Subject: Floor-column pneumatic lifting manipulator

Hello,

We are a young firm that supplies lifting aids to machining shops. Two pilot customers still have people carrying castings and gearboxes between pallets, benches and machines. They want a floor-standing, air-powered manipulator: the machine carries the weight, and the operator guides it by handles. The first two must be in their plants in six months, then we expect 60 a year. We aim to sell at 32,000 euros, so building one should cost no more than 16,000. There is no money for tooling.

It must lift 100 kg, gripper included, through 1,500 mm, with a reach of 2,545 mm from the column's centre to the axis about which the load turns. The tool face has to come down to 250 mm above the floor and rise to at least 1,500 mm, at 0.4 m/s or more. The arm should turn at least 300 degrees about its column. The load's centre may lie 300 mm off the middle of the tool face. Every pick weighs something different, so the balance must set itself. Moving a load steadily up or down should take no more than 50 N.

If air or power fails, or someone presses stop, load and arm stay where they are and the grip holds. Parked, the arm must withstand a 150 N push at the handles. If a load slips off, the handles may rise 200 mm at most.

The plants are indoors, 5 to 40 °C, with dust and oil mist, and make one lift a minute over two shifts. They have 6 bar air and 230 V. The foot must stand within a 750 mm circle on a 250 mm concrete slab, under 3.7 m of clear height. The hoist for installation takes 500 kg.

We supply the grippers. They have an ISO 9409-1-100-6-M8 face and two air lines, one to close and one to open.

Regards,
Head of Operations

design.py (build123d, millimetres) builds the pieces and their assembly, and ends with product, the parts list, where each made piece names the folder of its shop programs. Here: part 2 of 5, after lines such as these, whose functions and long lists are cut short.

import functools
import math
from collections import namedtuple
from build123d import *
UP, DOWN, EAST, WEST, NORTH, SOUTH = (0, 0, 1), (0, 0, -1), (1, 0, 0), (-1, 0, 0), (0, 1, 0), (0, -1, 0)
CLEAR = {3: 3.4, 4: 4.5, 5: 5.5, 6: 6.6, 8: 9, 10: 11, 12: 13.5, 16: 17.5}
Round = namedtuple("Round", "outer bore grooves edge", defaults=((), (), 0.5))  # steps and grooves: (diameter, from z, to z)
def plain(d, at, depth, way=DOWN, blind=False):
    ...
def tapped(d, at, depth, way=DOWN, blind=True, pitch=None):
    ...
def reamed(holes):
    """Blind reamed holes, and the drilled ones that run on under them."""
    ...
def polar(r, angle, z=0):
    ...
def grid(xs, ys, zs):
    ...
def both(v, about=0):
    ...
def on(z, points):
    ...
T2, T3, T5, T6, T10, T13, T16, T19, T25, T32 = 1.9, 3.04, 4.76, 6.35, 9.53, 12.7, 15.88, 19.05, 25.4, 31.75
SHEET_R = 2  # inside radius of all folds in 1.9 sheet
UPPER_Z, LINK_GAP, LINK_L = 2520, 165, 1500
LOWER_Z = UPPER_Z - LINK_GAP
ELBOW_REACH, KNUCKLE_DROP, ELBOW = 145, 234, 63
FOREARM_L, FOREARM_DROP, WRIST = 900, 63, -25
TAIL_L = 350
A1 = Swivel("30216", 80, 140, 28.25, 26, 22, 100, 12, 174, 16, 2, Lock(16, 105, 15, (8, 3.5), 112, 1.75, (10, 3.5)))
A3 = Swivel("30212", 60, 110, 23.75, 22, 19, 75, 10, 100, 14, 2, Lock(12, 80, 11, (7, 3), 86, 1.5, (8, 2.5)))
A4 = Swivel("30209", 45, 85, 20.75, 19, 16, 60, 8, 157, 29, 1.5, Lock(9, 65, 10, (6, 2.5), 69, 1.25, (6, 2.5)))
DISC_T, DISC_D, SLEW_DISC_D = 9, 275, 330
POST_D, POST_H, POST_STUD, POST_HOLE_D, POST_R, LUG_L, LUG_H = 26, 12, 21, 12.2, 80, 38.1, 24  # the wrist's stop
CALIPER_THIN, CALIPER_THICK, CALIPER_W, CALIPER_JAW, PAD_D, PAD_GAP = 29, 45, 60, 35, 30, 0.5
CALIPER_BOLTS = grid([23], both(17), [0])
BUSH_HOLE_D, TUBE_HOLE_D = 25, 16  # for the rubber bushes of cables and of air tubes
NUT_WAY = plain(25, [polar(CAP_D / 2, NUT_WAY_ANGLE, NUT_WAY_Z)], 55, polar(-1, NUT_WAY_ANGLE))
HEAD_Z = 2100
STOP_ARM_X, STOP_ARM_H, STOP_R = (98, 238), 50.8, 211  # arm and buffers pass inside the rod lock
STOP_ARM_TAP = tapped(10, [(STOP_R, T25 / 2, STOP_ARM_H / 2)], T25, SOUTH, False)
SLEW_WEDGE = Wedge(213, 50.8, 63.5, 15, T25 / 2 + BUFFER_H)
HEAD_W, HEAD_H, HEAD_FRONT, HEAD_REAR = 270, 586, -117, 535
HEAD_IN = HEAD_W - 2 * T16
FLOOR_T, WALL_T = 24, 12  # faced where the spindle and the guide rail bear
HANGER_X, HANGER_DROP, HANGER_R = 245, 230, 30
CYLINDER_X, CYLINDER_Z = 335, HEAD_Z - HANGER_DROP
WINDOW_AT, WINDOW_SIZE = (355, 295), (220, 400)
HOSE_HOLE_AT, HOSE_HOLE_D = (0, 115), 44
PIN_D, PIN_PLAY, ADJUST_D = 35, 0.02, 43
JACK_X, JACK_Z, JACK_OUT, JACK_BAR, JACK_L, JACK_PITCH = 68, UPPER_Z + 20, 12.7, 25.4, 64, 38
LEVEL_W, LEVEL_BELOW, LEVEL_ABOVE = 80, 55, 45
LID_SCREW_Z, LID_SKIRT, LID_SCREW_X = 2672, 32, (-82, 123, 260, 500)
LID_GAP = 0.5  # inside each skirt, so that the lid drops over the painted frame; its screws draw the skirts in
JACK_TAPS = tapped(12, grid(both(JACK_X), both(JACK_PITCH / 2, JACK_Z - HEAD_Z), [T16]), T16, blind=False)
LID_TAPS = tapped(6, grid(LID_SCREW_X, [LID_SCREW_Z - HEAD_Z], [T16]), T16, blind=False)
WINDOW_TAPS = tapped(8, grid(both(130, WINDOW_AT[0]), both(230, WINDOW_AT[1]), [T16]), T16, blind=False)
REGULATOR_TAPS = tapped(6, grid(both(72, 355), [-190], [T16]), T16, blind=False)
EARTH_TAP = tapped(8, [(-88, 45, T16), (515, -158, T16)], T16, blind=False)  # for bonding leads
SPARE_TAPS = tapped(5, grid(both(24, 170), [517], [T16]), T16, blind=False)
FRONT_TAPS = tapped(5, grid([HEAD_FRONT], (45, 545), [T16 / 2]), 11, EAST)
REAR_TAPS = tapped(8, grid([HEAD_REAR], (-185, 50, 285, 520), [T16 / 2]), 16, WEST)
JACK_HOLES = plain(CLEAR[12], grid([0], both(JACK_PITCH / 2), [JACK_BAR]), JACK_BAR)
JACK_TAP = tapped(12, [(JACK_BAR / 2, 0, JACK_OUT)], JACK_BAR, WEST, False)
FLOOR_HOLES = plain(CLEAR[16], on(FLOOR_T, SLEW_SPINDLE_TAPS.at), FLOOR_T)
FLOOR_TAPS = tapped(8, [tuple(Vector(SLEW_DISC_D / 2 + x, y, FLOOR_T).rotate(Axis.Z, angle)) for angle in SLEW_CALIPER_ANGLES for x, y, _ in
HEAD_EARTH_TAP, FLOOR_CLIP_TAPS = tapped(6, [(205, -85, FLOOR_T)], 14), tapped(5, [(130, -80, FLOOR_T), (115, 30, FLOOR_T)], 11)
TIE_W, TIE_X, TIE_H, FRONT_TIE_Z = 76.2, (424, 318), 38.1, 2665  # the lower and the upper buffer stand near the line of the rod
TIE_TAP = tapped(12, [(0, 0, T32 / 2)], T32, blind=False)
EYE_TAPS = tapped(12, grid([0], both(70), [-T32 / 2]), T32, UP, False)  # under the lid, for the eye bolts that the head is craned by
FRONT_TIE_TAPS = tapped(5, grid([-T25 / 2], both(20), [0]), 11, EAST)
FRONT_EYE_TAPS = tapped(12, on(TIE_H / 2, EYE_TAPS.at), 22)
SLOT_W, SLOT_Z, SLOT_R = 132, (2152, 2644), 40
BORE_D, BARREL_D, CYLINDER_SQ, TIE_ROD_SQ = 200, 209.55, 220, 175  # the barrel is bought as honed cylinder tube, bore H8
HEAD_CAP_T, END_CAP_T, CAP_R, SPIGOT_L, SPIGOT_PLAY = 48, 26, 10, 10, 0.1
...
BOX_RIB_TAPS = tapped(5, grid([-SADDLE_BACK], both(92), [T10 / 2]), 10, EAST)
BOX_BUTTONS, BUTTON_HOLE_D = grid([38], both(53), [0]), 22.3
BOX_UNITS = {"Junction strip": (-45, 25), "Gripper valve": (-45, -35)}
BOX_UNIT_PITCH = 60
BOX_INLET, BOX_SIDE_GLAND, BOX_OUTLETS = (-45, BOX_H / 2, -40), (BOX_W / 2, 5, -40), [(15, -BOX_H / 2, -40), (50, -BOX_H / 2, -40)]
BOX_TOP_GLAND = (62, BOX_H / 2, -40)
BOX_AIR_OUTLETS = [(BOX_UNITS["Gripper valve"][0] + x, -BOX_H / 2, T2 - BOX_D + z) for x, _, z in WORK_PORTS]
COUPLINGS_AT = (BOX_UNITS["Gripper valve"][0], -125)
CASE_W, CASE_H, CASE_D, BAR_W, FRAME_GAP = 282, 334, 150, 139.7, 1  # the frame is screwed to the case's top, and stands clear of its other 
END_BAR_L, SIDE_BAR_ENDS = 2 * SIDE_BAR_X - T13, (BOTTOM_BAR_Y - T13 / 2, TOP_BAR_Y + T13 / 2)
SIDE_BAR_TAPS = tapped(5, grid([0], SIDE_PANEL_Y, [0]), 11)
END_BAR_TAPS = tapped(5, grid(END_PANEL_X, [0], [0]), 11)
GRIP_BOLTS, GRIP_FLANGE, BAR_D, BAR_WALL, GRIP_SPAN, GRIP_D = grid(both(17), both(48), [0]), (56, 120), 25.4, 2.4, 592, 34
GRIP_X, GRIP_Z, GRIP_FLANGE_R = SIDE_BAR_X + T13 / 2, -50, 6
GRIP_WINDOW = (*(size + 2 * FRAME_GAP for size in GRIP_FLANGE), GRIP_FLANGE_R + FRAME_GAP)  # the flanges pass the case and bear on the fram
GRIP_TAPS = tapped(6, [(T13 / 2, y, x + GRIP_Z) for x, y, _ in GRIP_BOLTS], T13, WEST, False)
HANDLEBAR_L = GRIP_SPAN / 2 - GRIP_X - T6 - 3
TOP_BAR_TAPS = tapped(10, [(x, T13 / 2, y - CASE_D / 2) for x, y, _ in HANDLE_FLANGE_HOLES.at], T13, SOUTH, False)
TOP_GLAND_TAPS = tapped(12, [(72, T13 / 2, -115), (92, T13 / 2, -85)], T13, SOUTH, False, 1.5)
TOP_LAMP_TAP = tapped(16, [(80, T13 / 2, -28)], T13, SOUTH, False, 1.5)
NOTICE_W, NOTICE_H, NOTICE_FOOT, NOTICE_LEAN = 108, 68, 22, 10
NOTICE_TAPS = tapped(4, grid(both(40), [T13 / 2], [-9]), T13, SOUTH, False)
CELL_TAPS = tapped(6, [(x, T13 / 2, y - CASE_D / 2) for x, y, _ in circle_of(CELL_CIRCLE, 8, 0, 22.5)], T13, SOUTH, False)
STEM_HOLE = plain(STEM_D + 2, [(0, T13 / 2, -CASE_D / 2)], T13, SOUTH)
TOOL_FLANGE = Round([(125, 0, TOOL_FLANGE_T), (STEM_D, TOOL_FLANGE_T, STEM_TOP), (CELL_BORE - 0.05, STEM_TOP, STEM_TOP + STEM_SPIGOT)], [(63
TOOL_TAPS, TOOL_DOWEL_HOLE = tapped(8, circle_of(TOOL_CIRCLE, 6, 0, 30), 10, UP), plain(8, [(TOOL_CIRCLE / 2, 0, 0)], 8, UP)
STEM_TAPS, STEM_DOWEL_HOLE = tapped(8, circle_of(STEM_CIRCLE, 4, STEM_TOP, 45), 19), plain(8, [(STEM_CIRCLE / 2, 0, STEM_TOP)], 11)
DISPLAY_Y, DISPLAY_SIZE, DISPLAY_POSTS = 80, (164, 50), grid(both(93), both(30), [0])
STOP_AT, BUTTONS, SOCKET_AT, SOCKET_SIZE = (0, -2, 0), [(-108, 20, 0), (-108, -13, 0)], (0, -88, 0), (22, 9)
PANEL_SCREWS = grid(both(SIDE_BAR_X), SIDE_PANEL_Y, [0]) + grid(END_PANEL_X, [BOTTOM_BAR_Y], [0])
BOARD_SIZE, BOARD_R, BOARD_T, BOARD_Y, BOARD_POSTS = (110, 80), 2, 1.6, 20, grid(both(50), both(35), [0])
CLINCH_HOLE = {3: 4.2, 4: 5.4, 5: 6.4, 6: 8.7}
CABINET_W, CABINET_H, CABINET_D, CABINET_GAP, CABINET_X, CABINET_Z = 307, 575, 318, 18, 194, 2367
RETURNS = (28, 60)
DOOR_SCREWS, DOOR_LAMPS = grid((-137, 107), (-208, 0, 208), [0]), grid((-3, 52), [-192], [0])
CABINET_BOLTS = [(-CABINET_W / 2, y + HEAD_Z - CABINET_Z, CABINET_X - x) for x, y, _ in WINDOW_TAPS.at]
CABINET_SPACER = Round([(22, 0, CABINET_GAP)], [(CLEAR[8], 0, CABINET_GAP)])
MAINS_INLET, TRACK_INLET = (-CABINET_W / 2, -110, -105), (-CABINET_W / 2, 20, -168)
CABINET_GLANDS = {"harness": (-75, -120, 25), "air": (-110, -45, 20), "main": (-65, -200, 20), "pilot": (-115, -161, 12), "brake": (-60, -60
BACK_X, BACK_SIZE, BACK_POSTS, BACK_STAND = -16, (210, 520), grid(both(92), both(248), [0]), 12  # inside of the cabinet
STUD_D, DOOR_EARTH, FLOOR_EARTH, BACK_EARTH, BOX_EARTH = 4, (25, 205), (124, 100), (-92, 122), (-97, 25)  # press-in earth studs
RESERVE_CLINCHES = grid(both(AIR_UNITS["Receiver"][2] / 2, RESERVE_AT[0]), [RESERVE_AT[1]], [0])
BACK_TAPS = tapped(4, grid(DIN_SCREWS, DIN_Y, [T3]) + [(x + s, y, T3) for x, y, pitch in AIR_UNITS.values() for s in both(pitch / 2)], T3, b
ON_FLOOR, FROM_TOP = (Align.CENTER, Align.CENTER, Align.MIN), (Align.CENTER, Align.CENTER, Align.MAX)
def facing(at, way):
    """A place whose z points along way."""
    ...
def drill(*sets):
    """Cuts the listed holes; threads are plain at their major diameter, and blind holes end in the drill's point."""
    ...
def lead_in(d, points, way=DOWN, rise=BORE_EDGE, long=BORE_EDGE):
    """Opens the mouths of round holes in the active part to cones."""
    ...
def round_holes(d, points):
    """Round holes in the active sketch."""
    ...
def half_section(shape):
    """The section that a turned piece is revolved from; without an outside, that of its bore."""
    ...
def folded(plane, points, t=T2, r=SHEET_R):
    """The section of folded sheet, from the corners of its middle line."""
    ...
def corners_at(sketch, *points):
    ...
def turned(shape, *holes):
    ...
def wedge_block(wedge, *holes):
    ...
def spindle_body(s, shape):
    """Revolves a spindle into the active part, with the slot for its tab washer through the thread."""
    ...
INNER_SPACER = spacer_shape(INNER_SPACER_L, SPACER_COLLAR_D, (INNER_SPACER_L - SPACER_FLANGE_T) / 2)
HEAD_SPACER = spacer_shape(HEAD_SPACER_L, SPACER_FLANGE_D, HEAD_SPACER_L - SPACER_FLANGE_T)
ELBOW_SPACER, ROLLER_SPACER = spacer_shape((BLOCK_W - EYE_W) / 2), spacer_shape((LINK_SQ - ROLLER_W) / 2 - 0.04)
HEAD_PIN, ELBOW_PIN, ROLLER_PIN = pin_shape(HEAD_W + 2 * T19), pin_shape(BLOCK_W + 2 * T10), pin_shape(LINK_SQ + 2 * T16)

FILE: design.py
def make_stop_arm():
    with BuildPart() as arm:
        with Locations((sum(STOP_ARM_X) / 2, 0, 0)):
            Box(STOP_ARM_X[1] - STOP_ARM_X[0], T25, STOP_ARM_H, align=ON_FLOOR)
        drill(STOP_ARM_TAP)
    return arm.part


def make_slew_wedge():
    return wedge_block(SLEW_WEDGE)


# ================================================================== head
def make_head_side():
    with BuildPart() as plate:
        with BuildSketch() as outline:
            Polygon((HEAD_FRONT, 0), (HANGER_X, 0), (HANGER_X, -HANGER_DROP), (HEAD_REAR, -HANGER_DROP), (HEAD_REAR, HEAD_H), (HEAD_FRONT, HEAD_H), align=None)
            fillet(corners_at(outline, (HANGER_X, 0)), HANGER_R)
            with Locations(WINDOW_AT):
                RectangleRounded(*WINDOW_SIZE, HANGER_R, mode=Mode.SUBTRACT)
            round_holes(HOSE_HOLE_D, [HOSE_HOLE_AT])
            round_holes(PIN_D, [(0, LOWER_Z - HEAD_Z)])
            round_holes(ADJUST_D, [(0, UPPER_Z - HEAD_Z)])
        extrude(amount=T16)
        lead_in(PIN_D, [(0, LOWER_Z - HEAD_Z, T16)])
        drill(JACK_TAPS, LID_TAPS, WINDOW_TAPS, REGULATOR_TAPS, EARTH_TAP, SPARE_TAPS, FRONT_TAPS, REAR_TAPS)
    return plate.part


def make_head_floor():
    with BuildPart() as plate:
        with BuildSketch():
            with Locations((HEAD_FRONT, 0)):
                Rectangle(HANGER_X - HEAD_FRONT, HEAD_IN, align=(Align.MIN, Align.CENTER))
            Circle(A1.bore / 2, mode=Mode.SUBTRACT)
        extrude(amount=FLOOR_T)
        lead_in(A1.bore, [(0, 0, 0)], UP)
        drill(FLOOR_HOLES, FLOOR_TAPS, HEAD_EARTH_TAP, FLOOR_CLIP_TAPS)
    return plate.part


def make_cylinder_plate():
    side = [(x - CYLINDER_X, wide / 2) for x, wide in ((MOUNT_NOSE, MOUNT_NOSE_W), (HANGER_X, HEAD_IN), (MOUNT_END, HEAD_IN))]
    with BuildPart() as plate:
        with BuildSketch():
            Polygon(*[(x, -y) for x, y in side], *side[::-1], align=None)
            Circle(ROD_WELL_D / 2, mode=Mode.SUBTRACT)
        extrude(amount=MOUNT_T)
        drill(MOUNT_HOLES)
    return plate.part


def make_buffer_tie():
    with BuildPart() as bar:
        Box(TIE_W, HEAD_IN, T32)
        drill(TIE_TAP, EYE_TAPS)
    return bar.part


def make_front_tie():
    with BuildPart() as bar:
        Box(T25, HEAD_IN, TIE_H)
        drill(FRONT_TIE_TAPS, FRONT_EYE_TAPS)
    return bar.part


def make_rear_wall():
    with BuildPart() as plate:
        with BuildSketch():
            with Locations((0, -HANGER_DROP)):
                Rectangle(HEAD_W, HANGER_DROP + HEAD_H, align=(Align.CENTER, Align.MIN))
        extrude(amount=WALL_T)
        drill(RAIL_HOLES, WALL_HOLES, TRACK_TAPS)
    return plate.part


FRONT_SCREWS = [(x, y, 0) for x in both((HEAD_W - T16) / 2) for _, y, _ in FRONT_TAPS.at] + [(y, FRONT_TIE_Z - HEAD_Z, 0) for _, y, _ in FRONT_TIE_TAPS.at]


def make_front_cover():
    with BuildPart() as cover:
        with BuildSketch():
            with Locations((0, HEAD_H / 2)):
                RectangleRounded(HEAD_W, HEAD_H, 2)
            with Locations((0, sum(SLOT_Z) / 2 - HEAD_Z)):
                RectangleRounded(SLOT_W, SLOT_Z[1] - SLOT_Z[0], SLOT_R, mode=Mode.SUBTRACT)
            round_holes(CLEAR[5], FRONT_SCREWS)
        extrude(amount=T3)
    return cover.part


LID_Z, LID_ENDS = HEAD_Z + HEAD_H + SHEET_R, (HEAD_FRONT - T3, HEAD_REAR + WALL_T)


def make_head_lid():
    side = (HEAD_W + T2) / 2 + LID_GAP
    with BuildPart() as lid:
        extrude(folded(Plane.YZ.offset(LID_ENDS[0]), [(-side, T2 - LID_SKIRT), (-side, T2 / 2), (side, T2 / 2), (side, T2 - LID_SKIRT)]), LID_ENDS[1] - LID_ENDS[0], EAST)
        drill(plain(CLEAR[6], grid(LID_SCREW_X, [-side - T2 / 2], [LID_SCREW_Z - LID_Z]), 2 * side + T2, NORTH))
    return lid.part


def make_window_cover():
    with BuildPart() as cover:
        with BuildSketch():
            with Locations(WINDOW_AT):
                RectangleRounded(WINDOW_SIZE[0] + 70, WINDOW_SIZE[1] + 90, 10)
            round_holes(CLEAR[8], WINDOW_TAPS.at)
        extrude(amount=T2)
    return cover.part


def make_levelling_plate():
    """Swings about the lower pin and carries the upper one, to set the elbow plumb."""
    with BuildPart() as plate:
        with BuildSketch():
            with Locations((0, (LINK_GAP + LEVEL_ABOVE - LEVEL_BELOW) / 2)):
                RectangleRounded(LEVEL_W, LINK_GAP + LEVEL_ABOVE + LEVEL_BELOW, 10)
            round_holes(PIN_D, [(0, 0), (0, LINK_GAP)])
        extrude(amount=T19)
        lead_in(PIN_D, grid([0], (0, LINK_GAP), [T19]))
    return plate.part


def make_jack_lug():
    with BuildPart() as lug:
        Box(JACK_BAR, JACK_L, JACK_BAR, align=ON_FLOOR)
        drill(JACK_HOLES, JACK_TAP)
    return lug.part


# ================================================================== cylinder and yoke
def make_barrel():
    with BuildPart() as barrel:
        with BuildSketch():
            Circle(BARREL_D / 2)
            Circle(BORE_D / 2, mode=Mode.SUBTRACT)
        extrude(amount=BARREL_L)
        for z, way in ((0, UP), (BARREL_L, DOWN)):
            lead_in(BORE_D, [(0, 0, z)], way, LEAD_RISE, LEAD_L)
    return barrel.part


def spigot_shape(way):
    """The spigot that enters the barrel, from z = 0 along way, with its O-ring groove."""
    root, near, far = CAP_GROOVE
    return Round([(BORE_D - SPIGOT_PLAY, *sorted((-way, way * SPIGOT_L)))], (), [(root, *sorted((way * near, way * far)))], 1)


def make_head_cap():
    with BuildPart() as cap:
        with BuildSketch():
            RectangleRounded(CYLINDER_SQ, CYLINDER_SQ, CAP_R)
        extrude(amount=HEAD_CAP_T)
        revolve(half_section(spigot_shape(-1)), Axis.Z)
        drill(plain(GLAND_D, [(0, 0, HEAD_CAP_T)], CAP_BORE_L), plain(GLAND_LIP_D, [(0, 0, -SPIGOT_L)], GLAND_LIP, UP), plain(NUT_WELL_D, HEAD_CAP_HOLES.at, NUT_WELL_H))
        lead_in(GLAND_D, [(0, 0, GLAND_LIP - SPIGOT_L)], UP, GLAND_LEAD_RISE, GLAND_LEAD_L)
        drill(HEAD_CAP_HOLES, HEAD_CAP_TAPS, ROD_LOCK_TAPS, PORT_TAP, PORT_WAY, PORT_DROP)
    return cap.part


def make_end_cap():
    with BuildPart() as cap:
        with BuildSketch():
            RectangleRounded(CYLINDER_SQ, CYLINDER_SQ, CAP_R)
        extrude(amount=-END_CAP_T)
        revolve(half_section(spigot_shape(1)), Axis.Z)
        drill(END_CAP_TAPS, VENT_TAP)
    return cap.part


def make_rod_gland():
    return turned(GLAND_SHAPE)


def make_piston():
    return turned(PISTON_SHAPE)


def make_piston_rod():
    with BuildPart() as rod:
        Cylinder(ROD_D / 2, ROD_L - ROD_LEAD_L, align=ON_FLOOR)
        with Locations((0, 0, ROD_L)):
            Cone(ROD_D / 2, ROD_D / 2 - ROD_LEAD_RISE, ROD_LEAD_L, align=FROM_TOP)
        drill(*ROD_TAPS)
    return rod.part


def make_clevis():
    with BuildPart() as clevis:
        with BuildSketch(Plane.YZ) as fork:
            with Locations((0, CLEVIS_TOP)):
                Rectangle(CLEVIS_W, CLEVIS_TOP + CLEVIS_L, align=(Align.CENTER, Align.MAX))
                Rectangle(CLEVIS_GAP, CLEVIS_TOP + CLEVIS_THROAT, align=(Align.CENTER, Align.MAX), mode=Mode.SUBTRACT)
            fillet(corners_at(fork, *[(y, -CLEVIS_THROAT) for y in both(CLEVIS_GAP / 2)]), CLEVIS_R)
        extrude(amount=CLEVIS_T / 2, both=True)
        drill(CLEVIS_EYE, CLEVIS_SEAT, CLEVIS_TAP)
    return clevis.part


def make_clevis_pin():
    return turned(CLEVIS_PIN, CLEVIS_PIN_TAP)


def make_yoke():
    """The upper arm of its level slot presses the roller down, so that only upright force reaches the tail."""
    eye, low = YOKE_EYE_R, -YOKE_HALF - YOKE_EYE_R
    with BuildPart() as yoke:
        with BuildSketch() as outline:
            Polygon((YOKE_FRONT, -YOKE_HALF), (-eye, -YOKE_HALF), (-eye, low), (eye, low), (eye, -YOKE_HALF), (YOKE_BACK, -YOKE_HALF), (YOKE_BACK, YOKE_HALF), (YOKE_FRONT, YOKE_HALF), align=None)
            with Locations((YOKE_FRONT, 0)):
                Rectangle(YOKE_THROAT - YOKE_FRONT, YOKE_SLOT, align=(Align.MIN, Align.CENTER), mode=Mode.SUBTRACT)
            fillet(corners_at(outline, *[(x, low) for x in both(eye)]), 18)
            fillet(corners_at(outline, *[(x, -YOKE_HALF) for x in both(eye)], *[(YOKE_THROAT, y) for y in both(YOKE_SLOT / 2)]), YOKE_R)
            with Locations((0, -YOKE_HALF)):
                SlotCenterToCenter(2 * EYE_FLOAT, EYE_SLOT_W, mode=Mode.SUBTRACT)
        extrude(amount=T32)
        drill(YOKE_TAPS, *STRIKER_TAPS)
    return yoke.part


def make_yoke_plate():
    with BuildPart() as plate:
        Box(YOKE_PLATE_W, YOKE_PLATE_L, YOKE_PLATE_T, align=ON_FLOOR)
        drill(YOKE_PLATE_HOLES, plain(HEAD_WELL_D, YOKE_PLATE_HOLES.at, HEAD_WELL_H), CARRIAGE_HOLES, ARM_TAPS)
    return plate.part


def make_striker():
    sink = (SINK_D - STRIKER_HOLE.d) / 2
    with BuildPart() as disc:
        with BuildSketch():
            Circle(STRIKER_D / 2)
        extrude(amount=T6)
        drill(STRIKER_HOLE)
        lead_in(STRIKER_HOLE.d, STRIKER_HOLE.at, DOWN, sink, sink)
    return disc.part


def make_magnet_arm():
    with BuildPart() as arm:
        with Locations((ARM_W / 2, sum(ARM_Y) / 2, 0)):
            Box(ARM_W, ARM_Y[1] - ARM_Y[0], T6, align=FROM_TOP)
        drill(ARM_HOLES, MAGNET_TAPS)
    return arm.part


# ================================================================== parallelogram
def box_tube(width, height, start, end):
    """Extrudes a hollow section along x into the active part."""
    with BuildSketch(Plane.YZ.offset(start)) as section:
        RectangleRounded(width, height, LINK_R)
        RectangleRounded(width - 2 * T5, height - 2 * T5, LINK_R - T5, mode=Mode.SUBTRACT)
    extrude(section.sketch, end - start, EAST)


def crush_tube_holes():
    """Countersunk from outside, for a weld that is dressed flush."""
    drill(*STRAP_HOLES)
    with Locations(*[facing(hole.at[0], hole.way) for hole in STRAP_HOLES]):
        Cone(CRUSH_WELD_D / 2, CRUSH_D / 2, (CRUSH_WELD_D - CRUSH_D) / 2, align=ON_FLOOR, mode=Mode.SUBTRACT)


def make_upper_tube():
    with BuildPart() as tube:
        box_tube(LINK_SQ, LINK_SQ, EYE_BACK - LINK_L, -EYE_BACK)
        crush_tube_holes()
        drill(LINK_VENT)
    return tube.part


def make_lower_tube():
    with BuildPart() as tube:
        box_tube(LINK_SQ, LINK_SQ, EYE_BACK - LINK_L, -LOWER_START)
        crush_tube_holes()
        drill(CABLE_WAY, LINK_CLIP_TAP)
    return tube.part


def make_crush_tube():
    with BuildPart() as tube:
        with BuildSketch():
            Circle(CRUSH_D / 2)
            Circle(CRUSH_D / 2 - CRUSH_WALL, mode=Mode.SUBTRACT)
        extrude(amount=LINK_SQ / 2, both=True)
    return tube.part


def make_link_eye():
    with BuildPart() as eye:
        with BuildSketch():
            Circle(EYE_D / 2)
            Rectangle(EYE_BACK, EYE_D, align=(Align.MIN, Align.CENTER))
        extrude(amount=EYE_W / 2, both=True)
        revolve(half_section(Round((), BOSS_SHAPE.bore)), Axis.Z, mode=Mode.SUBTRACT)
        drill(*[plain(root, [(0, 0, end)], end - start) for root, start, end in BOSS_SHAPE.grooves])
    return eye.part


def make_lever_boss():
    return turned(BOSS_SHAPE)


def make_lever_cheek():
    front, middle, tail = CHEEK_HALVES
    end = TAIL_L + CHEEK_PAST
    with BuildPart() as cheek:
        with BuildSketch() as outline:
            Polygon((-CHEEK_FRONT, -front), (0, -middle), (end, -tail), (end, tail), (0, middle), (-CHEEK_FRONT, front), align=None)
            fillet(corners_at(outline, (0, -middle), (0, middle)), 200)
            fillet(corners_at(outline, (end, -tail), (end, tail)), 34)
            round_holes(EYE_D + BOSS_GAP, [(0, 0)])
            round_holes(PIN_D, [(TAIL_L, 0)])
        extrude(amount=T16)
        lead_in(PIN_D, [(TAIL_L, 0, T16)])
        drill(CHEEK_PLUG)
    return cheek.part


def make_head_pin():
    return turned(*HEAD_PIN)


def make_elbow_pin():
    return turned(*ELBOW_PIN)


def make_roller_pin():
    return turned(*ROLLER_PIN)


def make_inner_spacer():
    return turned(INNER_SPACER)


def make_head_spacer():
    return turned(HEAD_SPACER)


def make_elbow_spacer():
    return turned(ELBOW_SPACER)


def make_roller_spacer():
    return turned(ROLLER_SPACER)


def make_end_washer():
    return turned(END_WASHER)


def make_strap():
    with BuildPart() as strap:
        with BuildSketch():
            with Locations((0, -LINK_GAP / 2)):
                SlotCenterToCenter(LINK_GAP, STRAP_W, rotation=90)
            round_holes(BUSH_D, [(0, 0), (0, -LINK_GAP)])
        extrude(amount=T10)
    return strap.part


def make_strap_sleeve():
    return turned(STRAP_SLEEVE)


def make_strap_washer():
    return turned(STRAP_WASHER)


# ================================================================== elbow
def make_elbow_block():
    with BuildPart() as block:
        with Locations((0, 0, -ELBOW_SHOULDER)):
            Box(BLOCK_L, BLOCK_W, BLOCK_H, align=ON_FLOOR)
        revolve(half_section(BLOCK_SHAPE), Axis.Z, mode=Mode.SUBTRACT)
        drill(*BLOCK_TAPS, *reamed(BLOCK_DOWEL_HOLES[0]), *reamed(BLOCK_DOWEL_HOLES[1]), BRACKET_TAPS, BLOCK_GREASE_TAP)
    return block.part


ELBOW_PIVOTS = [(ELBOW_REACH, KNUCKLE_DROP), (ELBOW_REACH, KNUCKLE_DROP - LINK_GAP)]


def elbow_side(*holes):
    rear, top = ELBOW_REACH + KNUCKLE_R, KNUCKLE_DROP + KNUCKLE_R
    waist, crest = (rear, ELBOW_PIVOTS[1][1]), ((top - BLOCK_H) / math.tan(math.radians(KNUCKLE_SLOPE)) - BLOCK_L / 2, top)
    with BuildPart() as plate:
        with BuildSketch() as outline:
            Polygon((-BLOCK_L / 2, 0), *EAR, waist, (rear, top), crest, (-BLOCK_L / 2, BLOCK_H), align=None)
            fillet(corners_at(outline, waist, (rear, top), crest), 40)
            fillet(corners_at(outline, *EAR), 8)
            round_holes(KNUCKLE_BORE, ELBOW_PIVOTS)
        extrude(amount=T10)
        for z, way in ((0, UP), (T10, DOWN)):
            lead_in(KNUCKLE_BORE, on(z, ELBOW_PIVOTS), way)
        drill(KNUCKLE_HOLES, KNUCKLE_DOWEL_HOLES, EAR_HOLES, COVER_TAPS, *holes)
    return plate.part


def make_elbow_plate():
    return elbow_side()

def make_gland_plate():
    return elbow_side(CONDUIT_TAP)


def make_stop_bar():
    with BuildPart() as bar:
        Box(STOP_BAR_W, BLOCK_W, T25, align=ON_FLOOR)
        drill(*STOP_BAR_TAPS)
    return bar.part


def make_elbow_wedge():
    return wedge_block(ELBOW_WEDGE, *ELBOW_WEDGE_TAPS)


COVER_HOLES = grid(COVER_SCREWS, both((BLOCK_W + T10) / 2), [T2])
TEE_SCREWS = grid(both(TEE_PITCH / 2, TEE_AT[0]), [TEE_AT[1]], [T2])


def make_elbow_cover():
    with BuildPart() as cover:
        with BuildSketch():
            with Locations((COVER_L / 2, 0)):
                RectangleRounded(COVER_L, BLOCK_W + 2 * T10 + 2, 2)
            round_holes(CLEAR[5], COVER_HOLES)
            round_holes(CLEAR[4], TEE_SCREWS)
            round_holes(TUBE_HOLE_D, [(COVER_HOLE_AT, 0)])
        extrude(amount=T2)
    return cover.part


BRACKET_LINE = [(-BRACKET_L, T6 / 2), (-T6 / 2, T6 / 2), (-T6 / 2, -BRACKET_TOP)]


def make_caliper_bracket():
    with BuildPart() as bracket:
        extrude(folded(Plane.XZ, BRACKET_LINE, T6, BRACKET_R), BRACKET_W / 2, both=True)
        with BuildSketch():
            Polygon((-BRACKET_L, CALIPER_W / 2), (-BRACKET_TAPER, BRACKET_W / 2), (-BRACKET_L, BRACKET_W / 2), align=None)
            mirror(about=Plane.XZ)
        extrude(amount=T6, both=True, mode=Mode.SUBTRACT)
        drill(*BRACKET_HOLES)
    return bracket.part


def make_elbow_spindle():
    with BuildPart() as spindle:
        spindle_body(A3, ELBOW_SPINDLE)
        drill(ELBOW_FLANGE_TAPS, ELBOW_DISC_TAPS)
    return spindle.part


def make_elbow_sleeve():
    return turned(ELBOW_SLEEVE)


def brake_disc(bore, *holes):
    with BuildPart() as disc:
        with BuildSketch():
            Circle(DISC_D / 2)
            Circle(bore / 2 + 0.15, mode=Mode.SUBTRACT)
        extrude(amount=DISC_T)
        drill(*holes)
    return disc.part


def make_elbow_disc():
    return brake_disc(A3.land, ELBOW_DISC_HOLES)


# ================================================================== forearm and wrist
def make_forearm_tube():
    with BuildPart() as tube:
        box_tube(FOREARM_W, FOREARM_H, -FOREARM_END, FOREARM_TAIL)
        with Locations((-FOREARM_L, 0, 0)):
            Cylinder(WRIST_D / 2, FOREARM_H, mode=Mode.SUBTRACT)
        drill(*FOREARM_HOLES)
    return tube.part


FOREARM_HOLES = [holes._replace(at=[(x, y, z + FOREARM_H / 2) for x, y, z in holes.at]) for holes in (FOREARM_WAY, TUBE_CLIP_TAPS, *FOAM_TAPS)]


def make_forearm_cap():
    with BuildPart() as cap:
        with BuildSketch():
            RectangleRounded(FOREARM_W - T5, FOREARM_H - T5, LINK_R)
        extrude(amount=T3)
    return cap.part


def make_forearm_flange():
    return turned(FOREARM_FLANGE, FOREARM_FLANGE_HOLES)


def make_forearm_gusset():
    with BuildPart() as gusset:
        with BuildSketch() as outline:
            Polygon((0, 0), (0, -GUSSET_H), (GUSSET_FOOT + 8, -GUSSET_H), (GUSSET_TOP, 0), align=None)
            fillet(corners_at(outline, (GUSSET_FOOT + 8, -GUSSET_H)), GUSSET_FOOT)
        extrude(amount=T10)
    return gusset.part


def make_wrist_housing():
    return turned(WRIST_SHAPE, WRIST_GREASE_TAP)


def make_stop_lug():
    with BuildPart() as lug:
        Box(LUG_L, LUG_H, T16, align=Align.MIN)
    return lug.part


def make_caliper_pad():
    with BuildPart() as pad:
        with BuildSketch():
            with Locations((sum(PAD_X) / 2, (PAD_W - CALIPER_W) / 2)):
                RectangleRounded(PAD_X[1] - PAD_X[0], PAD_W, 5)
        extrude(amount=T10)
        drill(PAD_HOLES)
    return pad.part


def make_wrist_spindle():
    with BuildPart() as spindle:
        spindle_body(A4, WRIST_SPINDLE)
        with BuildSketch(Plane.YZ.offset(A4.bore / 2)):
            with Locations((0, KEY_Z)):
                RectangleRounded(KEY_W, KEY_L + 2 * KEYWAY_R, KEYWAY_R)
        extrude(amount=-KEY_DEPTH, mode=Mode.SUBTRACT)
        drill(WRIST_TAPS, *TOMMY_HOLES)
    return spindle.part


KEYWAY_TO = A4.bore / 2 + KEY_H - KEY_DEPTH + 0.3


def make_disc_hub():
    with BuildPart() as hub:
        revolve(half_section(HUB_SHAPE), Axis.Z)
        Box(KEYWAY_TO, KEY_W, A4.sleeve, align=(Align.MIN, Align.CENTER, Align.MIN), mode=Mode.SUBTRACT)
        drill(HUB_TAPS)
    return hub.part


def make_wrist_disc():
    return brake_disc(A4.land, WRIST_DISC_HOLES, POST_HOLE)


# ================================================================== drop arm
def make_drop_flange():
    return turned(DROP_FLANGE, DROP_HOLES)


def make_drop_tube():
    with BuildPart() as tube:
        with BuildSketch():
            Circle(DROP_D / 2)
            Circle(DROP_D / 2 - T5, mode=Mode.SUBTRACT)
        extrude(amount=DROP_L)
        drill(DROP_CLIP_TAP)
    return tube.part


def make_drop_cap():
    with BuildPart() as cap:
        with BuildSketch():
            Circle((DROP_D - T5) / 2)
        extrude(amount=T3)
    return cap.part


def tube_rib(width, t, *holes):
    """A plate across the drop tube, notched to it, with a straight front edge."""
    horn = min(DROP_D / 2 + 8, width / 2)
    with BuildPart() as rib:
        with BuildSketch():
            Polygon((-SADDLE_BACK, -width / 2), (-SADDLE_BACK + 20, -width / 2), (-RIB_REACH, -horn), (-RIB_REACH, horn), (-SADDLE_BACK + 20, width / 2), (-SADDLE_BACK, width / 2), align=None)
            Circle(DROP_D / 2, mode=Mode.SUBTRACT)
        extrude(amount=t)
        drill(*holes)
    return rib.part


def make_saddle_rib():
    return tube_rib(SADDLE_RIB_W, T16)


def make_box_rib():
    return tube_rib(BOX_RIB_W, T10, BOX_RIB_TAPS)


def make_saddle_plate():
    with BuildPart() as plate:
        with BuildSketch():
            RectangleRounded(SADDLE_W, SADDLE_H, 5)
        extrude(amount=T16)
        drill(SADDLE_TAPS)
    return plate.part


def make_pipe_flange():
    with BuildPart() as plate:
        with BuildSketch():
            RectangleRounded(SADDLE_W, SADDLE_H, 5)
            round_holes(PIPE_FLANGE_HOLES.d, PIPE_FLANGE_HOLES.at)
        extrude(amount=T10)
    return plate.part


def make_bent_pipe():
    with BuildPart() as pipe:
        with BuildLine(Plane.XZ) as path:
            FilletPolyline((0, 0), (-PIPE_RUN, 0), (-PIPE_RUN, -PIPE_FALL), radius=PIPE_R)
        with BuildSketch(Plane.YZ):
            Circle(PIPE_D / 2)
            Circle(PIPE_D / 2 - PIPE_WALL, mode=Mode.SUBTRACT)
        sweep(path=path.wire())
    return pipe.part


def make_pipe_gusset():
    long, high = PIPE_GUSSET
    with BuildPart() as gusset:
        with BuildSketch():
            Polygon((0, 0), (0, high), (-6, high), (-long, 4), (-long, 0), align=None)
        extrude(amount=T6)
    return gusset.part


def make_handle_flange():
    with BuildPart() as plate:
        with BuildSketch():
            RectangleRounded(HANDLE_FLANGE_SQ, HANDLE_FLANGE_SQ, 8)
            Circle(VENT_D / 2, mode=Mode.SUBTRACT)
            round_holes(HANDLE_FLANGE_HOLES.d, HANDLE_FLANGE_HOLES.at)
        extrude(amount=T10)
    return plate.part


# ================================================================== junction box and handle box
def tray(width, height, depth):
    """Folds a tray, open at z = 0, into the active part."""
    relief = 2 * (T2 + SHEET_R)  # the corners are welded shut and dressed before coating; drawn as they leave the brake
    for plane, across, along in ((Plane.XZ, width, height), (Plane.YZ, height, width)):
        side, back = (across - T2) / 2, T2 / 2 - depth
        extrude(folded(plane, [(-side, 0), (-side, back), (side, back), (side, 0)]), (along - relief) / 2, both=True)


BOX_CLINCHES = [(x + s, y, 0) for x, y in BOX_UNITS.values() for s in both(BOX_UNIT_PITCH / 2)]
BOX_HOLES = [plain(CLEAR[5], on(-BOX_D, BOX_POSTS), T2, UP), plain(CLINCH_HOLE[4], on(-BOX_D, BOX_CLINCHES), T2, UP), plain(25.3, [BOX_INLET], T2, SOUTH),
             plain(12.3, [BOX_TOP_GLAND], T2, SOUTH), plain(12.3, [BOX_SIDE_GLAND], T2, WEST), plain(12.3, BOX_OUTLETS + BOX_AIR_OUTLETS, T2, NORTH), plain(STUD_D, on(-BOX_D, [BOX_EARTH]), T2, UP)]


def make_junction_box():
    with BuildPart() as box:
        tray(BOX_W, BOX_H, BOX_D)
        drill(*BOX_HOLES)
    return box.part


def make_junction_lid():
    with BuildPart() as lid:
        with BuildSketch():
            RectangleRounded(BOX_W, BOX_H, 3)
            round_holes(CLEAR[5], BOX_POSTS)
            round_holes(BUTTON_HOLE_D, BOX_BUTTONS)
        extrude(amount=T2)
    return lid.part


def make_side_bar():
    with BuildPart() as bar:
        with Locations((0, sum(SIDE_BAR_ENDS) / 2, 0)):
            Box(T13, SIDE_BAR_ENDS[1] - SIDE_BAR_ENDS[0], BAR_W, align=FROM_TOP)
        drill(SIDE_BAR_TAPS, GRIP_TAPS)
    return bar.part


def make_top_bar():
    with BuildPart() as bar:
        Box(END_BAR_L, T13, BAR_W, align=FROM_TOP)
        drill(TOP_BAR_TAPS, TOP_GLAND_TAPS, TOP_LAMP_TAP, NOTICE_TAPS)
    return bar.part


def make_bottom_bar():
    with BuildPart() as bar:
        Box(END_BAR_L, T13, BAR_W, align=FROM_TOP)
        drill(END_BAR_TAPS, CELL_TAPS, STEM_HOLE)
    return bar.part


CASE_CLINCHES = grid(both(BOX_UNIT_PITCH / 2, COUPLINGS_AT[0]), [COUPLINGS_AT[1]], [-CASE_D])
CASE_HOLES = [plain(CLINCH_HOLE[3], [(x, y + BOARD_Y, -CASE_D) for x, y, _ in BOARD_POSTS], T2, UP), plain(CLINCH_HOLE[4], CASE_CLINCHES, T2, UP), plain(STEM_HOLE.d + 2, [(0, -CASE_H / 2, -CASE_D / 2)], T2, NORTH),
              *[plain(CLEAR[taps.d], [(x, CASE_H / 2, z) for x, _, z in taps.at], T2, SOUTH) for taps in (TOP_BAR_TAPS, TOP_GLAND_TAPS, TOP_LAMP_TAP, NOTICE_TAPS)]]


def make_handle_case():
    with BuildPart() as case:
        tray(CASE_W, CASE_H, CASE_D)
        with BuildSketch(Plane.YZ) as window:
            with Locations((0, GRIP_Z)):
                RectangleRounded(*GRIP_WINDOW, rotation=90)
        extrude(window.sketch, CASE_W, both=True, mode=Mode.SUBTRACT)
        drill(*CASE_HOLES)
    return case.part


def make_handle_panel():
    with BuildPart() as panel:
        with BuildSketch():
            RectangleRounded(CASE_W, CASE_H, 3)
            with Locations((0, DISPLAY_Y)):
                RectangleRounded(*DISPLAY_SIZE, 4, mode=Mode.SUBTRACT)
                round_holes(CLINCH_HOLE[3], DISPLAY_POSTS)
            with Locations(SOCKET_AT):
                RectangleRounded(*SOCKET_SIZE, 1, mode=Mode.SUBTRACT)
            round_holes(BUTTON_HOLE_D, [STOP_AT, *BUTTONS])
            round_holes(CLEAR[5], PANEL_SCREWS)
        extrude(amount=T2)
    return panel.part


NOTICE_LINE = [(-NOTICE_FOOT, T2 / 2), (0, T2 / 2), (polar(NOTICE_H, 90 - NOTICE_LEAN)[0], T2 / 2 + polar(NOTICE_H, 90 - NOTICE_LEAN)[1])]
NOTICE_HOLES = plain(CLEAR[4], [(x, -z - NOTICE_FOOT, T2) for x, _, z in NOTICE_TAPS.at], T2)


def make_notice_plate():
    with BuildPart() as plate:
        extrude(folded(Plane.YZ, NOTICE_LINE), NOTICE_W / 2, both=True)
        drill(NOTICE_HOLES)
    return plate.part


def make_grip_flange():
    with BuildPart() as plate:
        with BuildSketch():
            RectangleRounded(*GRIP_FLANGE, GRIP_FLANGE_R)
            Circle(BAR_D / 4, mode=Mode.SUBTRACT)
            round_holes(CLEAR[6], GRIP_BOLTS)
        extrude(amount=T6)
    return plate.part


def make_handlebar():
    with BuildPart() as bar:
        with BuildSketch():
            Circle(BAR_D / 2)
            Circle(BAR_D / 2 - BAR_WALL, mode=Mode.SUBTRACT)
        extrude(amount=HANDLEBAR_L)
    return bar.part


def make_tool_flange():
    return turned(TOOL_FLANGE, TOOL_TAPS, *reamed(TOOL_DOWEL_HOLE), STEM_TAPS, *reamed(STEM_DOWEL_HOLE))


def make_handle_board():
    with BuildPart() as board:
        with BuildSketch():
            RectangleRounded(*BOARD_SIZE, BOARD_R)
            round_holes(3.2, BOARD_POSTS)
        extrude(amount=BOARD_T)
    return board.part


# ================================================================== cabinet
CABINET_SIDE, CABINET_BACK = (CABINET_W - T2) / 2, T2 / 2 - CABINET_D
WALL_LINE = [(RETURNS[0] - CABINET_W / 2, -T2 / 2), (-CABINET_SIDE, -T2 / 2), (-CABINET_SIDE, -CABINET_D)]
SHELL_LINE = [(CABINET_W / 2 - RETURNS[1], -T2 / 2), (CABINET_SIDE, -T2 / 2), (CABINET_SIDE, CABINET_BACK), (T2 - CABINET_W / 2, CABINET_BACK)]
CABINET_WALL_HOLES = [plain(CLINCH_HOLE[5], DOOR_SCREWS[:3], T2), plain(CLEAR[8], CABINET_BOLTS, T2, EAST), plain(20.3, [MAINS_INLET], T2, EAST), plain(12.3, [TRACK_INLET], T2, EAST)]
CABINET_SHELL_HOLES = [plain(CLINCH_HOLE[5], DOOR_SCREWS[3:], T2), plain(CLINCH_HOLE[6], [(x + BACK_X, y, -CABINET_D) for x, y, _ in BACK_POSTS], T2, UP)]


def make_cabinet_wall():
    with BuildPart() as wall:
        extrude(folded(Plane.XZ, WALL_LINE), CABINET_H / 2, both=True)
        drill(*CABINET_WALL_HOLES)
    return wall.part


def make_cabinet_shell():
    with BuildPart() as shell:
        extrude(folded(Plane.XZ, SHELL_LINE), CABINET_H / 2, both=True)
        drill(*CABINET_SHELL_HOLES)
    return shell.part


def cabinet_end(glands=(), studs=(), clinches=()):
    with BuildPart() as end:
        with BuildSketch():
            with Locations((0, CABINET_D / 2)):
                RectangleRounded(CABINET_W - 2 * T2, CABINET_D - 2 * T2, SHEET_R + 0.5)
            for x, z, thread in glands:
                round_holes(thread + 0.3, [(x, -z)])
            for at in studs:
                round_holes(STUD_D, [at])
            for at in clinches:
                round_holes(CLINCH_HOLE[4], [at])
        extrude(amount=T2)
    return end.part


def make_cabinet_roof():
    return cabinet_end()


def make_cabinet_floor():
    return cabinet_end(CABINET_GLANDS.values(), [FLOOR_EARTH], RESERVE_CLINCHES)


def make_cabinet_door():
    with BuildPart() as door:
        with BuildSketch():
            RectangleRounded(CABINET_W, CABINET_H, 3)
            round_holes(CLEAR[5], DOOR_SCREWS)
            round_holes(16.3, DOOR_LAMPS)
            round_holes(STUD_D, [DOOR_EARTH])
        extrude(amount=T2)
    return door.part


def make_back_plate():
    with BuildPart() as plate:
        with BuildSketch():
            RectangleRounded(*BACK_SIZE, 5)
            round_holes(CLEAR[6], BACK_POSTS)
            round_holes(STUD_D, [BACK_EARTH])
        extrude(amount=T3)
        drill(BACK_TAPS)
    return plate.part


def make_cabinet_spacer():
    return turned(CABINET_SPACER)


# ================================================================== standard parts
CAP_HEAD = {3: 5.5, 4: 7, 5: 8.5, 6: 10, 8: 13, 10: 16, 12: 18, 16: 24, 20: 30}
CAP_KEY = {3: 2.5, 4: 3, 5: 4, 6: 5, 8: 6, 10: 8, 12: 10, 16: 14, 20: 17}
BUTTON_HEAD = {4: (7.6, 2.2, 2.5), 5: (9.5, 2.75, 3), 8: (14, 4.4, 5)}
HEXAGON = {4: (7, 3.2), 8: (13, 6.8), 12: (18, 10.8), 16: (24, 14.8), 20: (30, 18)}
CLINCH_BODY = {4: (7.9, 2), 5: (8.7, 2)}


def hexagon(across, start, high, mode=Mode.ADD):
    with BuildSketch(Plane.XY.offset(start)) as outline:
        RegularPolygon(across / 2, 6, major_radius=False)
    extrude(outline.sketch, high, mode=mode)


def rod(d, start, end, at=(0, 0), mode=Mode.ADD):
    with Locations((*at, start)):
        Cylinder(d / 2, end - start, align=ON_FLOOR, mode=mode)


def block(xs, ys, zs, mode=Mode.ADD):
    with Locations((xs[0], ys[0], zs[0])):
        Box(xs[1] - xs[0], ys[1] - ys[0], zs[1] - zs[0], align=Align.MIN, mode=mode)


def stub(d, length, at, way):
    with Locations(facing(at, way)):
        Cylinder(d / 2, length, align=ON_FLOOR)


@functools.cache
def cap_screw(d, length):
    with BuildPart() as screw:
        rod(CAP_HEAD[d], 0, d)
        chamfer(screw.edges().sort_by(Axis.Z)[-1], d / 10)
        rod(d, -length, 0)
        hexagon(CAP_KEY[d], 0.45 * d, d, Mode.SUBTRACT)
    return screw.part


@functools.cache
def button_screw(d, length):
    head, high, key = BUTTON_HEAD[d]
    with BuildPart() as screw:
        with BuildSketch(Plane.XZ):
            with BuildLine():
                Polyline((0.22 * head, high), (0, high), (0, -length), (d / 2, -length), (d / 2, 0), (head / 2, 0), (head / 2, 0.15 * high))
                RadiusArc((head / 2, 0.15 * high), (0.22 * head, high), -0.6 * head)
            make_face()
        revolve(axis=Axis.Z)
        hexagon(key, 0.4 * high, high, Mode.SUBTRACT)
    return screw.part


def sunk_screw(d, length):
    head = 1.12 * d
    with BuildPart() as screw:
        Cone(d / 2, head, head - d / 2, align=FROM_TOP)
        rod(d, -length, 0)
        hexagon(BUTTON_HEAD[d][2], -0.4 * d, d, Mode.SUBTRACT)
    return screw.part


def hex_bolt(d, length):
    with BuildPart() as bolt:
        hexagon(HEXAGON[d][0], 0, 0.625 * d)
        rod(d, -length, 0)
    return bolt.part


def nut(d, across=None, high=None):
    with BuildPart() as piece:
        hexagon(across or HEXAGON[d][0], 0, high or HEXAGON[d][1])
        Hole(d / 2)
    return piece.part


def ring(inside, outside, high):
    with BuildPart() as piece:
        rod(outside, 0, high)
        Hole(inside / 2)
    return piece.part


def threaded_rod(d, length):
    with BuildPart() as piece:
        rod(d, -length, 0)
    return piece.part


def dowel(d, length):
    with BuildPart() as pin:
        rod(d, 0, length)
        chamfer(pin.edges().filter_by(GeomType.CIRCLE), d / 10)
    return pin.part


def earth_stud():
    with BuildPart() as piece:
        rod(STUD_D, 0, 10)
    return piece.part


def clinch_nut(d):
    with BuildPart() as piece:
        rod(CLINCH_BODY[d][0], 0, CLINCH_BODY[d][1])
        rod(CLINCH_HOLE[d], -0.9, 0)
        Hole(d / 2)
    return piece.part


def o_ring(bore, cord):
    with BuildPart() as piece:
        Torus((bore + cord) / 2, cord / 2)
    return piece.part


def spun(*points):
    """A bought part that is round, from its (r, z) section."""
    with BuildPart() as piece:
        with BuildSketch(Plane.XZ):
            Polygon(*points, align=None)
        revolve(axis=Axis.Z)
    return piece.part


def raceway(s):
    """Radii of a tapered bearing's cup at its small and its large end."""
    small = s.outside / 2 - (s.outside - s.bore) / 6
    return small, small + s.cup * math.tan(math.radians(15))


def bearing_cone(s):
    small, large = raceway(s)
    lip = small + (large - small) * (s.width - s.cone) / s.cup
    return spun((s.bore / 2 + 1.5, 0), (s.land / 2 + 2, 0), (s.land / 2 + 2, 3), (large - 0.03, s.width - s.cup), (lip - 0.03, s.cone), (s.bore / 2, s.cone), (s.bore / 2, 1.5))


def bearing_cup(s):
    small, large = raceway(s)
    return spun((large, s.width - s.cup), (s.outside / 2, s.width - s.cup), (s.outside / 2, s.width - 1.5), (s.outside / 2 - 1.5, s.width), (small, s.width))


def ball_inner():
    return spun((PIN_D / 2, 0), (23.5, 0), (23.5, 4), (28, BALL_W / 2), (23.5, BALL_W - 4), (23.5, BALL_W), (PIN_D / 2, BALL_W))


def ball_outer():
    return spun((23.55, 0), (BALL_D / 2 - 1, 0), (BALL_D / 2, 1), (BALL_D / 2, BALL_W - 1), (BALL_D / 2 - 1, BALL_W), (23.55, BALL_W), (23.55, BALL_W - 4), (28.05, BALL_W / 2), (23.55, 4))


def track_roller():
    """Its outer ring rolls in the yoke."""
    # Inner and outer ring are drawn as one piece
    half, race = ROLLER_W / 2, ROLLER_D / 2
    return spun((PIN_D / 2, -half), (25, -half), (25, 0.5 - half), (race - 1, 0.5 - half), (race, 1.5 - half), (race, half - 1.5), (race - 1, half - 0.5), (25, half - 0.5), (25, half), (PIN_D / 2, half))


def lip_seal(s):
    shaft, seat = s.land / 2, s.outside / 2
    return spun((seat, 0), (seat, s.seal), (shaft + 2, s.seal), (shaft + 2, 4), (shaft, 3), (shaft, 2), (shaft + 4, 1), (shaft + 4, s.seal - 2), (seat - 2, s.seal - 2), (seat - 2, 0))


def lock_nut(s):
    with BuildPart() as piece:
        rod(s.lock.nut, 0, s.lock.high)
        Hole(s.bore / 2)
        with PolarLocations(s.lock.nut / 2, 4):
            Box(2 * s.lock.notch[1], s.lock.notch[0], s.lock.high, align=ON_FLOOR, mode=Mode.SUBTRACT)
    return piece.part


def tab_washer(s):
    lock = s.lock
    root = lock.nut / 2 - lock.notch[1] + 0.2
    with BuildPart() as washer:
        rod(lock.washer, 0, lock.t)
        Hole(s.bore / 2 + 0.05)
        block((-s.bore / 2 - 1, lock.tab[1] - s.bore / 2), both(lock.tab[0] / 2 - 0.1), (0, lock.t))
        block((root, root + lock.t), both(lock.notch[0] / 2 - 0.1), (0, lock.high / 2))  # one tooth is bent up once the nut is set; drawn bent, without the others
    return washer.part


def circlip(clip):
    """As it sits in its groove; it narrows toward the two lugs."""
    r = clip.root / 2
    lugs = [polar(r - 5, angle) for angle in both(20)]
    with BuildPart() as piece:
        with BuildSketch():
            Circle(r)
            round_holes(2 * r - 1.6 * clip.wide, [(0.2 * clip.wide, 0)])
            with Locations(*lugs):
                Circle(4)
            round_holes(3, lugs)
            Rectangle(r, 2 * lugs[1][1] - 6, align=(Align.MIN, Align.CENTER), mode=Mode.SUBTRACT)
        extrude(amount=-clip.t)
    return piece.part


def piston_seal():
    """A U-cup; its lips look up, toward the air."""
    root, bore = PISTON_GROOVE[0] / 2, BORE_D / 2
    return spun((root, 0), (bore - 0.6, 0), (bore, 8), (bore, 10), (bore - 1.5, 10), (bore - 3, 4), (root + 3, 4), (root + 1.5, 10), (root, 10))


def rod_seal():
    """A U-cup; its lips look down, toward the air."""
    shaft, root = ROD_D / 2, ROD_GROOVE[0] / 2
    return spun((shaft, 0), (shaft + 0.8, 0), (shaft + 1.3, 2.4), (root - 1.3, 2.4), (root - 0.8, 0), (root, 0), (root, T5), (shaft + 0.3, T5), (shaft, 1))


def nylon_nut():
    with BuildPart() as piece:
        hexagon(18, 0, 10.8)
        rod(16.5, 10.8, 14.4)
        Hole(6)
    return piece.part


def guide_band():
    root, start, end = BAND_GROOVE
    with BuildPart() as band:
        rod(BORE_D - 0.06, 0, end - start - 0.2)
        Hole(root / 2)
        block((0, BORE_D), both(2), (0, end), Mode.SUBTRACT)
    return band.part


def parallel_key():
    with BuildPart() as key:
        Box(KEY_L - 0.1, KEY_W, KEY_H, align=ON_FLOOR)
    return key.part


def stud_buffer(d, high, thread, length):
    return spun((0, -length), (thread / 2, -length), (thread / 2, 0), (d / 2, 0), (d / 2, high - 1.5), (d / 2 - 1.5, high), (0, high))


def breather():
    """Keeps dust from under the piston; its orifice only damps a fast rise, which the speed monitor stops."""
    thread = G_THREE_QUARTERS / 2
    return spun((4.5, -12), (thread, -12), (thread, 0), (16, 0), (16, 3), (9.5, 3), (9.5, -6), (4.5, -6))  # its gauze is not drawn


def hole_plug():
    r = NUT_WAY.d / 2
    return spun((0, 1.5), (r + 2, 1.5), (r + 2, 0), (r, 0), (r + 0.4, -7), (r - 0.5, -10), (r - 3, -10), (r - 3, 0), (0, 0))


def grease_nipple():
    with BuildPart() as nipple:
        hexagon(7, 0, 3)
        rod(6, -5, 0)
        rod(4.5, 3, 6)
        with Locations((0, 0, 8)):
            Sphere(3.2)
    return nipple.part


# ================================================================== bought units
PAD_AT, CALIPER_PORT = (-18, 0), (76, 0, 76)


def caliper_body():
    """x = 0 at the disc's rim, the disc on z = 0; the air cylinder behind works the moving pad through a lever."""
    low, high = -CALIPER_THIN, DISC_T + CALIPER_THICK
    with BuildPart() as body:
        block((-CALIPER_JAW, 40), both(CALIPER_W / 2), (low, high))
        chamfer(body.edges().filter_by(Axis.Y).group_by(Axis.X)[0], 10)
        block((-CALIPER_JAW, 6), both(CALIPER_W / 2), (-5, DISC_T + 5), Mode.SUBTRACT)
        rod(PAD_D, -5, -0.05, PAD_AT)
        rod(PAD_D + 0.1, DISC_T, 40, PAD_AT, Mode.SUBTRACT)
        block((40, 56), both(20), (-20, 48))
        for zs in ((low + 2, low + 12), (52, 62)):
            block((51, 101), both(25), zs)
        rod(44, low + 12, 52, CALIPER_PORT[:2])
        for x, y, _ in grid(both(20, CALIPER_PORT[0]), both(20), [0]):
            rod(6, low + 12, 52, (x, y))
        rod(13, 62, CALIPER_PORT[2], CALIPER_PORT[:2])
        drill(plain(CLEAR[8], on(high, CALIPER_BOLTS), high - low))
    return body.part


def caliper_pad():
    with BuildPart() as pad:
        rod(PAD_D, DISC_T + PAD_GAP, 40, PAD_AT)
    return pad.part


G_EIGHTH, G_THREE_EIGHTHS = (9.728, 0.907), (16.662, 1.337)  # ISO 228: diameter, pitch
ROD_LOCK_PORT = tapped(G_EIGHTH[0], [polar(ROD_LOCK_D / 2, -145, 102)], 10, polar(-1, -145), False, G_EIGHTH[1])
EXHAUST_L = 26


def rod_lock():
    """Springs close its collet on the rod, and air opens it."""
    # Collet, springs and piston are not drawn
    with BuildPart() as lock:
        revolve(half_section(Round([(ROD_LOCK_D, 0, ROD_LOCK_H)], [(GLAND_D + 0.2, 0, ROD_LOCK_PILOT + 1), (ROD_D + 0.2, ROD_LOCK_PILOT + 1, ROD_LOCK_H)], (), 1)), Axis.Z)
        drill(plain(CLEAR[10], on(ROD_LOCK_H, ROD_LOCK_TAPS.at), ROD_LOCK_H), plain(18, on(ROD_LOCK_H, ROD_LOCK_TAPS.at), ROD_LOCK_WELL_H), ROD_LOCK_PORT)
    return lock.part


def quick_exhaust():
    """Lets the rod lock's air out on the spot as soon as its tube is vented."""
    return spun((0, -8), (G_EIGHTH[0] / 2, -8), (G_EIGHTH[0] / 2, 0), (9, 0), (9, 18), (5, 18), (5, EXHAUST_L), (0, EXHAUST_L))


def rupture_valve():
    """Air that leaves the cylinder too fast blows its poppet shut."""
    # The poppet is not drawn
    with BuildPart() as valve:
        rod(G_HALF, -FUSE_L, 0)
        Hole(5.5)
        hexagon(12, -5, 5, Mode.SUBTRACT)
    return valve.part


TRACK_PLUG = (241, 0, 50)

def stroke_sensor():
    with BuildPart() as sensor:
        foot(TRACK_PITCH, 35)
        block(both(267), both(17.5), (3, TRACK_H))
        block((215, 267), both(17.5), (TRACK_H, 36))
        stub(14, 14, TRACK_PLUG, DOWN)
    return sensor.part


def position_magnet():
    with BuildPart() as magnet:
        Box(MAGNET_W, MAGNET_L, MAGNET_H, align=FROM_TOP)
        drill(plain(CLEAR[4], grid([0], both(MAGNET_PITCH / 2), [0]), MAGNET_H))
    return magnet.part


def rail_section(play):
    half, waist = RAIL_W / 2 + play, RAIL_W / 2 - 4 + play
    side = [(half, 0), (half, 9), (waist, 13), (waist, 18), (half, 22), (half, RAIL_H + play)]
    with BuildSketch(Plane.XZ) as section:
        Polygon(*side, *[(-x, z) for x, z in side[::-1]], align=None)
    return section.sketch


RAIL_TAPS = plain(8, [(0, y + HEAD_Z - LOWER_Z, 0) for _, y, _ in RAIL_HOLES.at], 17, UP)
CARRIAGE_TAPS = plain(10, on(GUIDE_H, CARRIAGE_HOLES.at), 18)


def guide_rail():
    with BuildPart() as rail:
        extrude(rail_section(0), RAIL_L / 2, both=True)
        drill(RAIL_TAPS)
    return rail.part


def guide_carriage():
    with BuildPart() as carriage:
        block(both(35), both(CARRIAGE_L / 2), (7.5, GUIDE_H - 1))
        block(both(CARRIAGE_W / 2), both(53), (GUIDE_H - 18, GUIDE_H))
        extrude(rail_section(0.03), CARRIAGE_L, both=True, mode=Mode.SUBTRACT)
        drill(CARRIAGE_TAPS)
    return carriage.part


SILENCER_TAP = plain(12, [(140, -48, -17)], 12, UP)
RELIEF_TAP = tapped(G_THREE_EIGHTHS[0], [(38, -48, -17)], 12, UP, False, G_THREE_EIGHTHS[1])  # on the inlet side, so that the shut valve keeps its air
SENSOR_TAP = plain(12, [(160, -48, 0)], 12, WEST)
VALVE_IN, VALVE_PILOT = (38, -84, 0), (95, -80, 0)


def port_valve():
    with BuildPart() as valve:
        block((-28, 160), (-66, -30), both(17))
        chamfer(valve.edges().filter_by(Axis.X), 5)
        stub(30, 30, (0, 0, 0), SOUTH)
        stub(G_HALF, 12, (0, 0, 0), NORTH)
        stub(21, 18, VALVE_IN, NORTH)
        stub(13, 14, VALVE_PILOT, NORTH)
        stub(14, 10, (95, -48, -17), DOWN)  # lowering screw
        drill(SILENCER_TAP, RELIEF_TAP, SENSOR_TAP, plain(12, [(0, 12, 0)], 60, SOUTH), plain(12, [VALVE_IN], 42, NORTH), plain(11, [(0, -48, 0)], VALVE_IN[0], EAST))
    return valve.part


def pressure_sensor():
    with BuildPart() as sensor:
        rod(12, -10, 0)
        hexagon(22, 0, 8)
        rod(21, 8, 36)
        rod(14, 36, 48)
    return sensor.part


REGULATOR_IN, REGULATOR_OUT, REGULATOR_PILOT = (40, 0, 66), (-48, 0, 66), (0, 41, 28)


def main_regulator():
    with BuildPart() as regulator:
        block(both(85), both(27), (0, 6))
        block(both(62), both(27), (6, 50))
        chamfer(regulator.edges().group_by(Axis.Z)[-1], 4)
        for port in (REGULATOR_IN, REGULATOR_OUT):
            stub(21, 16, port, DOWN)
        stub(13, 14, REGULATOR_PILOT, SOUTH)
        drill(plain(CLEAR[6], grid(both(72), [0], [6]), 6))
    return regulator.part


def gland(thread, bore):
    with BuildPart() as piece:
        rod(thread, -9, 0)
        hexagon(thread + 4, 0, 5)
        rod(thread + 3, 5, 22)
        fillet(piece.edges().sort_by(Axis.Z)[-1], 3)
        Hole(bore / 2)
    return piece.part


def grommet(hole, bore, wall):
    lip = hole / 2 + 3
    return spun((bore / 2, 3), (lip, 3), (lip, 0), (hole / 2, 0), (hole / 2, -wall), (bore / 2, -wall))


def twin_bush():
    with BuildPart() as bush:
        rod(FOREARM_WAY.d + 6, 0, 3)
        rod(FOREARM_WAY.d + 0.4, -T5, 0)  # squeezed in its hole
        drill(plain(17, [(0, CONDUIT_Y, 3)], 3 + T5), plain(5, [(0, TUBE_Y, 3)], 3 + T5))
    return bush.part


TEE_IN, TEE_ELBOW, TEE_WRIST = (0, 15, -8), (-26, 0, -8), (0, 0, -24)
TEE_TAPS = plain(4, grid(both(TEE_PITCH / 2), [0], [0]), 8)


def brake_tee():
    with BuildPart() as tee:
        block(both(18), both(7), (-16, 0))
        for at, way in ((TEE_IN, SOUTH), (TEE_ELBOW, EAST), (TEE_WRIST, UP)):
            stub(9, 8, at, way)
        drill(TEE_TAPS)
    return tee.part


def clip_ring(d):
    return (-max(d, 6) - 4, 0, d / 2 + 2.5)


def cable_clip(d):
    x, _, z = clip_ring(d)
    with BuildPart() as clip:
        block((x, 7), both(7), (0, 2))
        stub(d + 5, 14, (x, -7, z), NORTH)
        drill(plain(d + 1, [(x, -7, z)], 14, NORTH), plain(CLEAR[5], [(0, 0, 2)], 2))
    return clip.part


def forearm_pad():
    """Its screws bear on the aluminium strip under the foam."""
    # Foam and strip are drawn as one piece
    with BuildPart() as pad:
        block(both(FOAM_L / 2), both(FOAM_W / 2), (0, FOAM_H))
        fillet(pad.edges().group_by(Axis.Z)[-1], 8)
        drill(plain(CLEAR[5], FOAM_SCREWS, FOAM_H), plain(12, FOAM_SCREWS, FOAM_H - T3))
    return pad.part


def mains_inlet():
    return spun((5, -9), (10, -9), (10, 0), (14, 0), (14, 6), (12, 6), (12, 26), (9, 26), (9, 10), (5, 10))
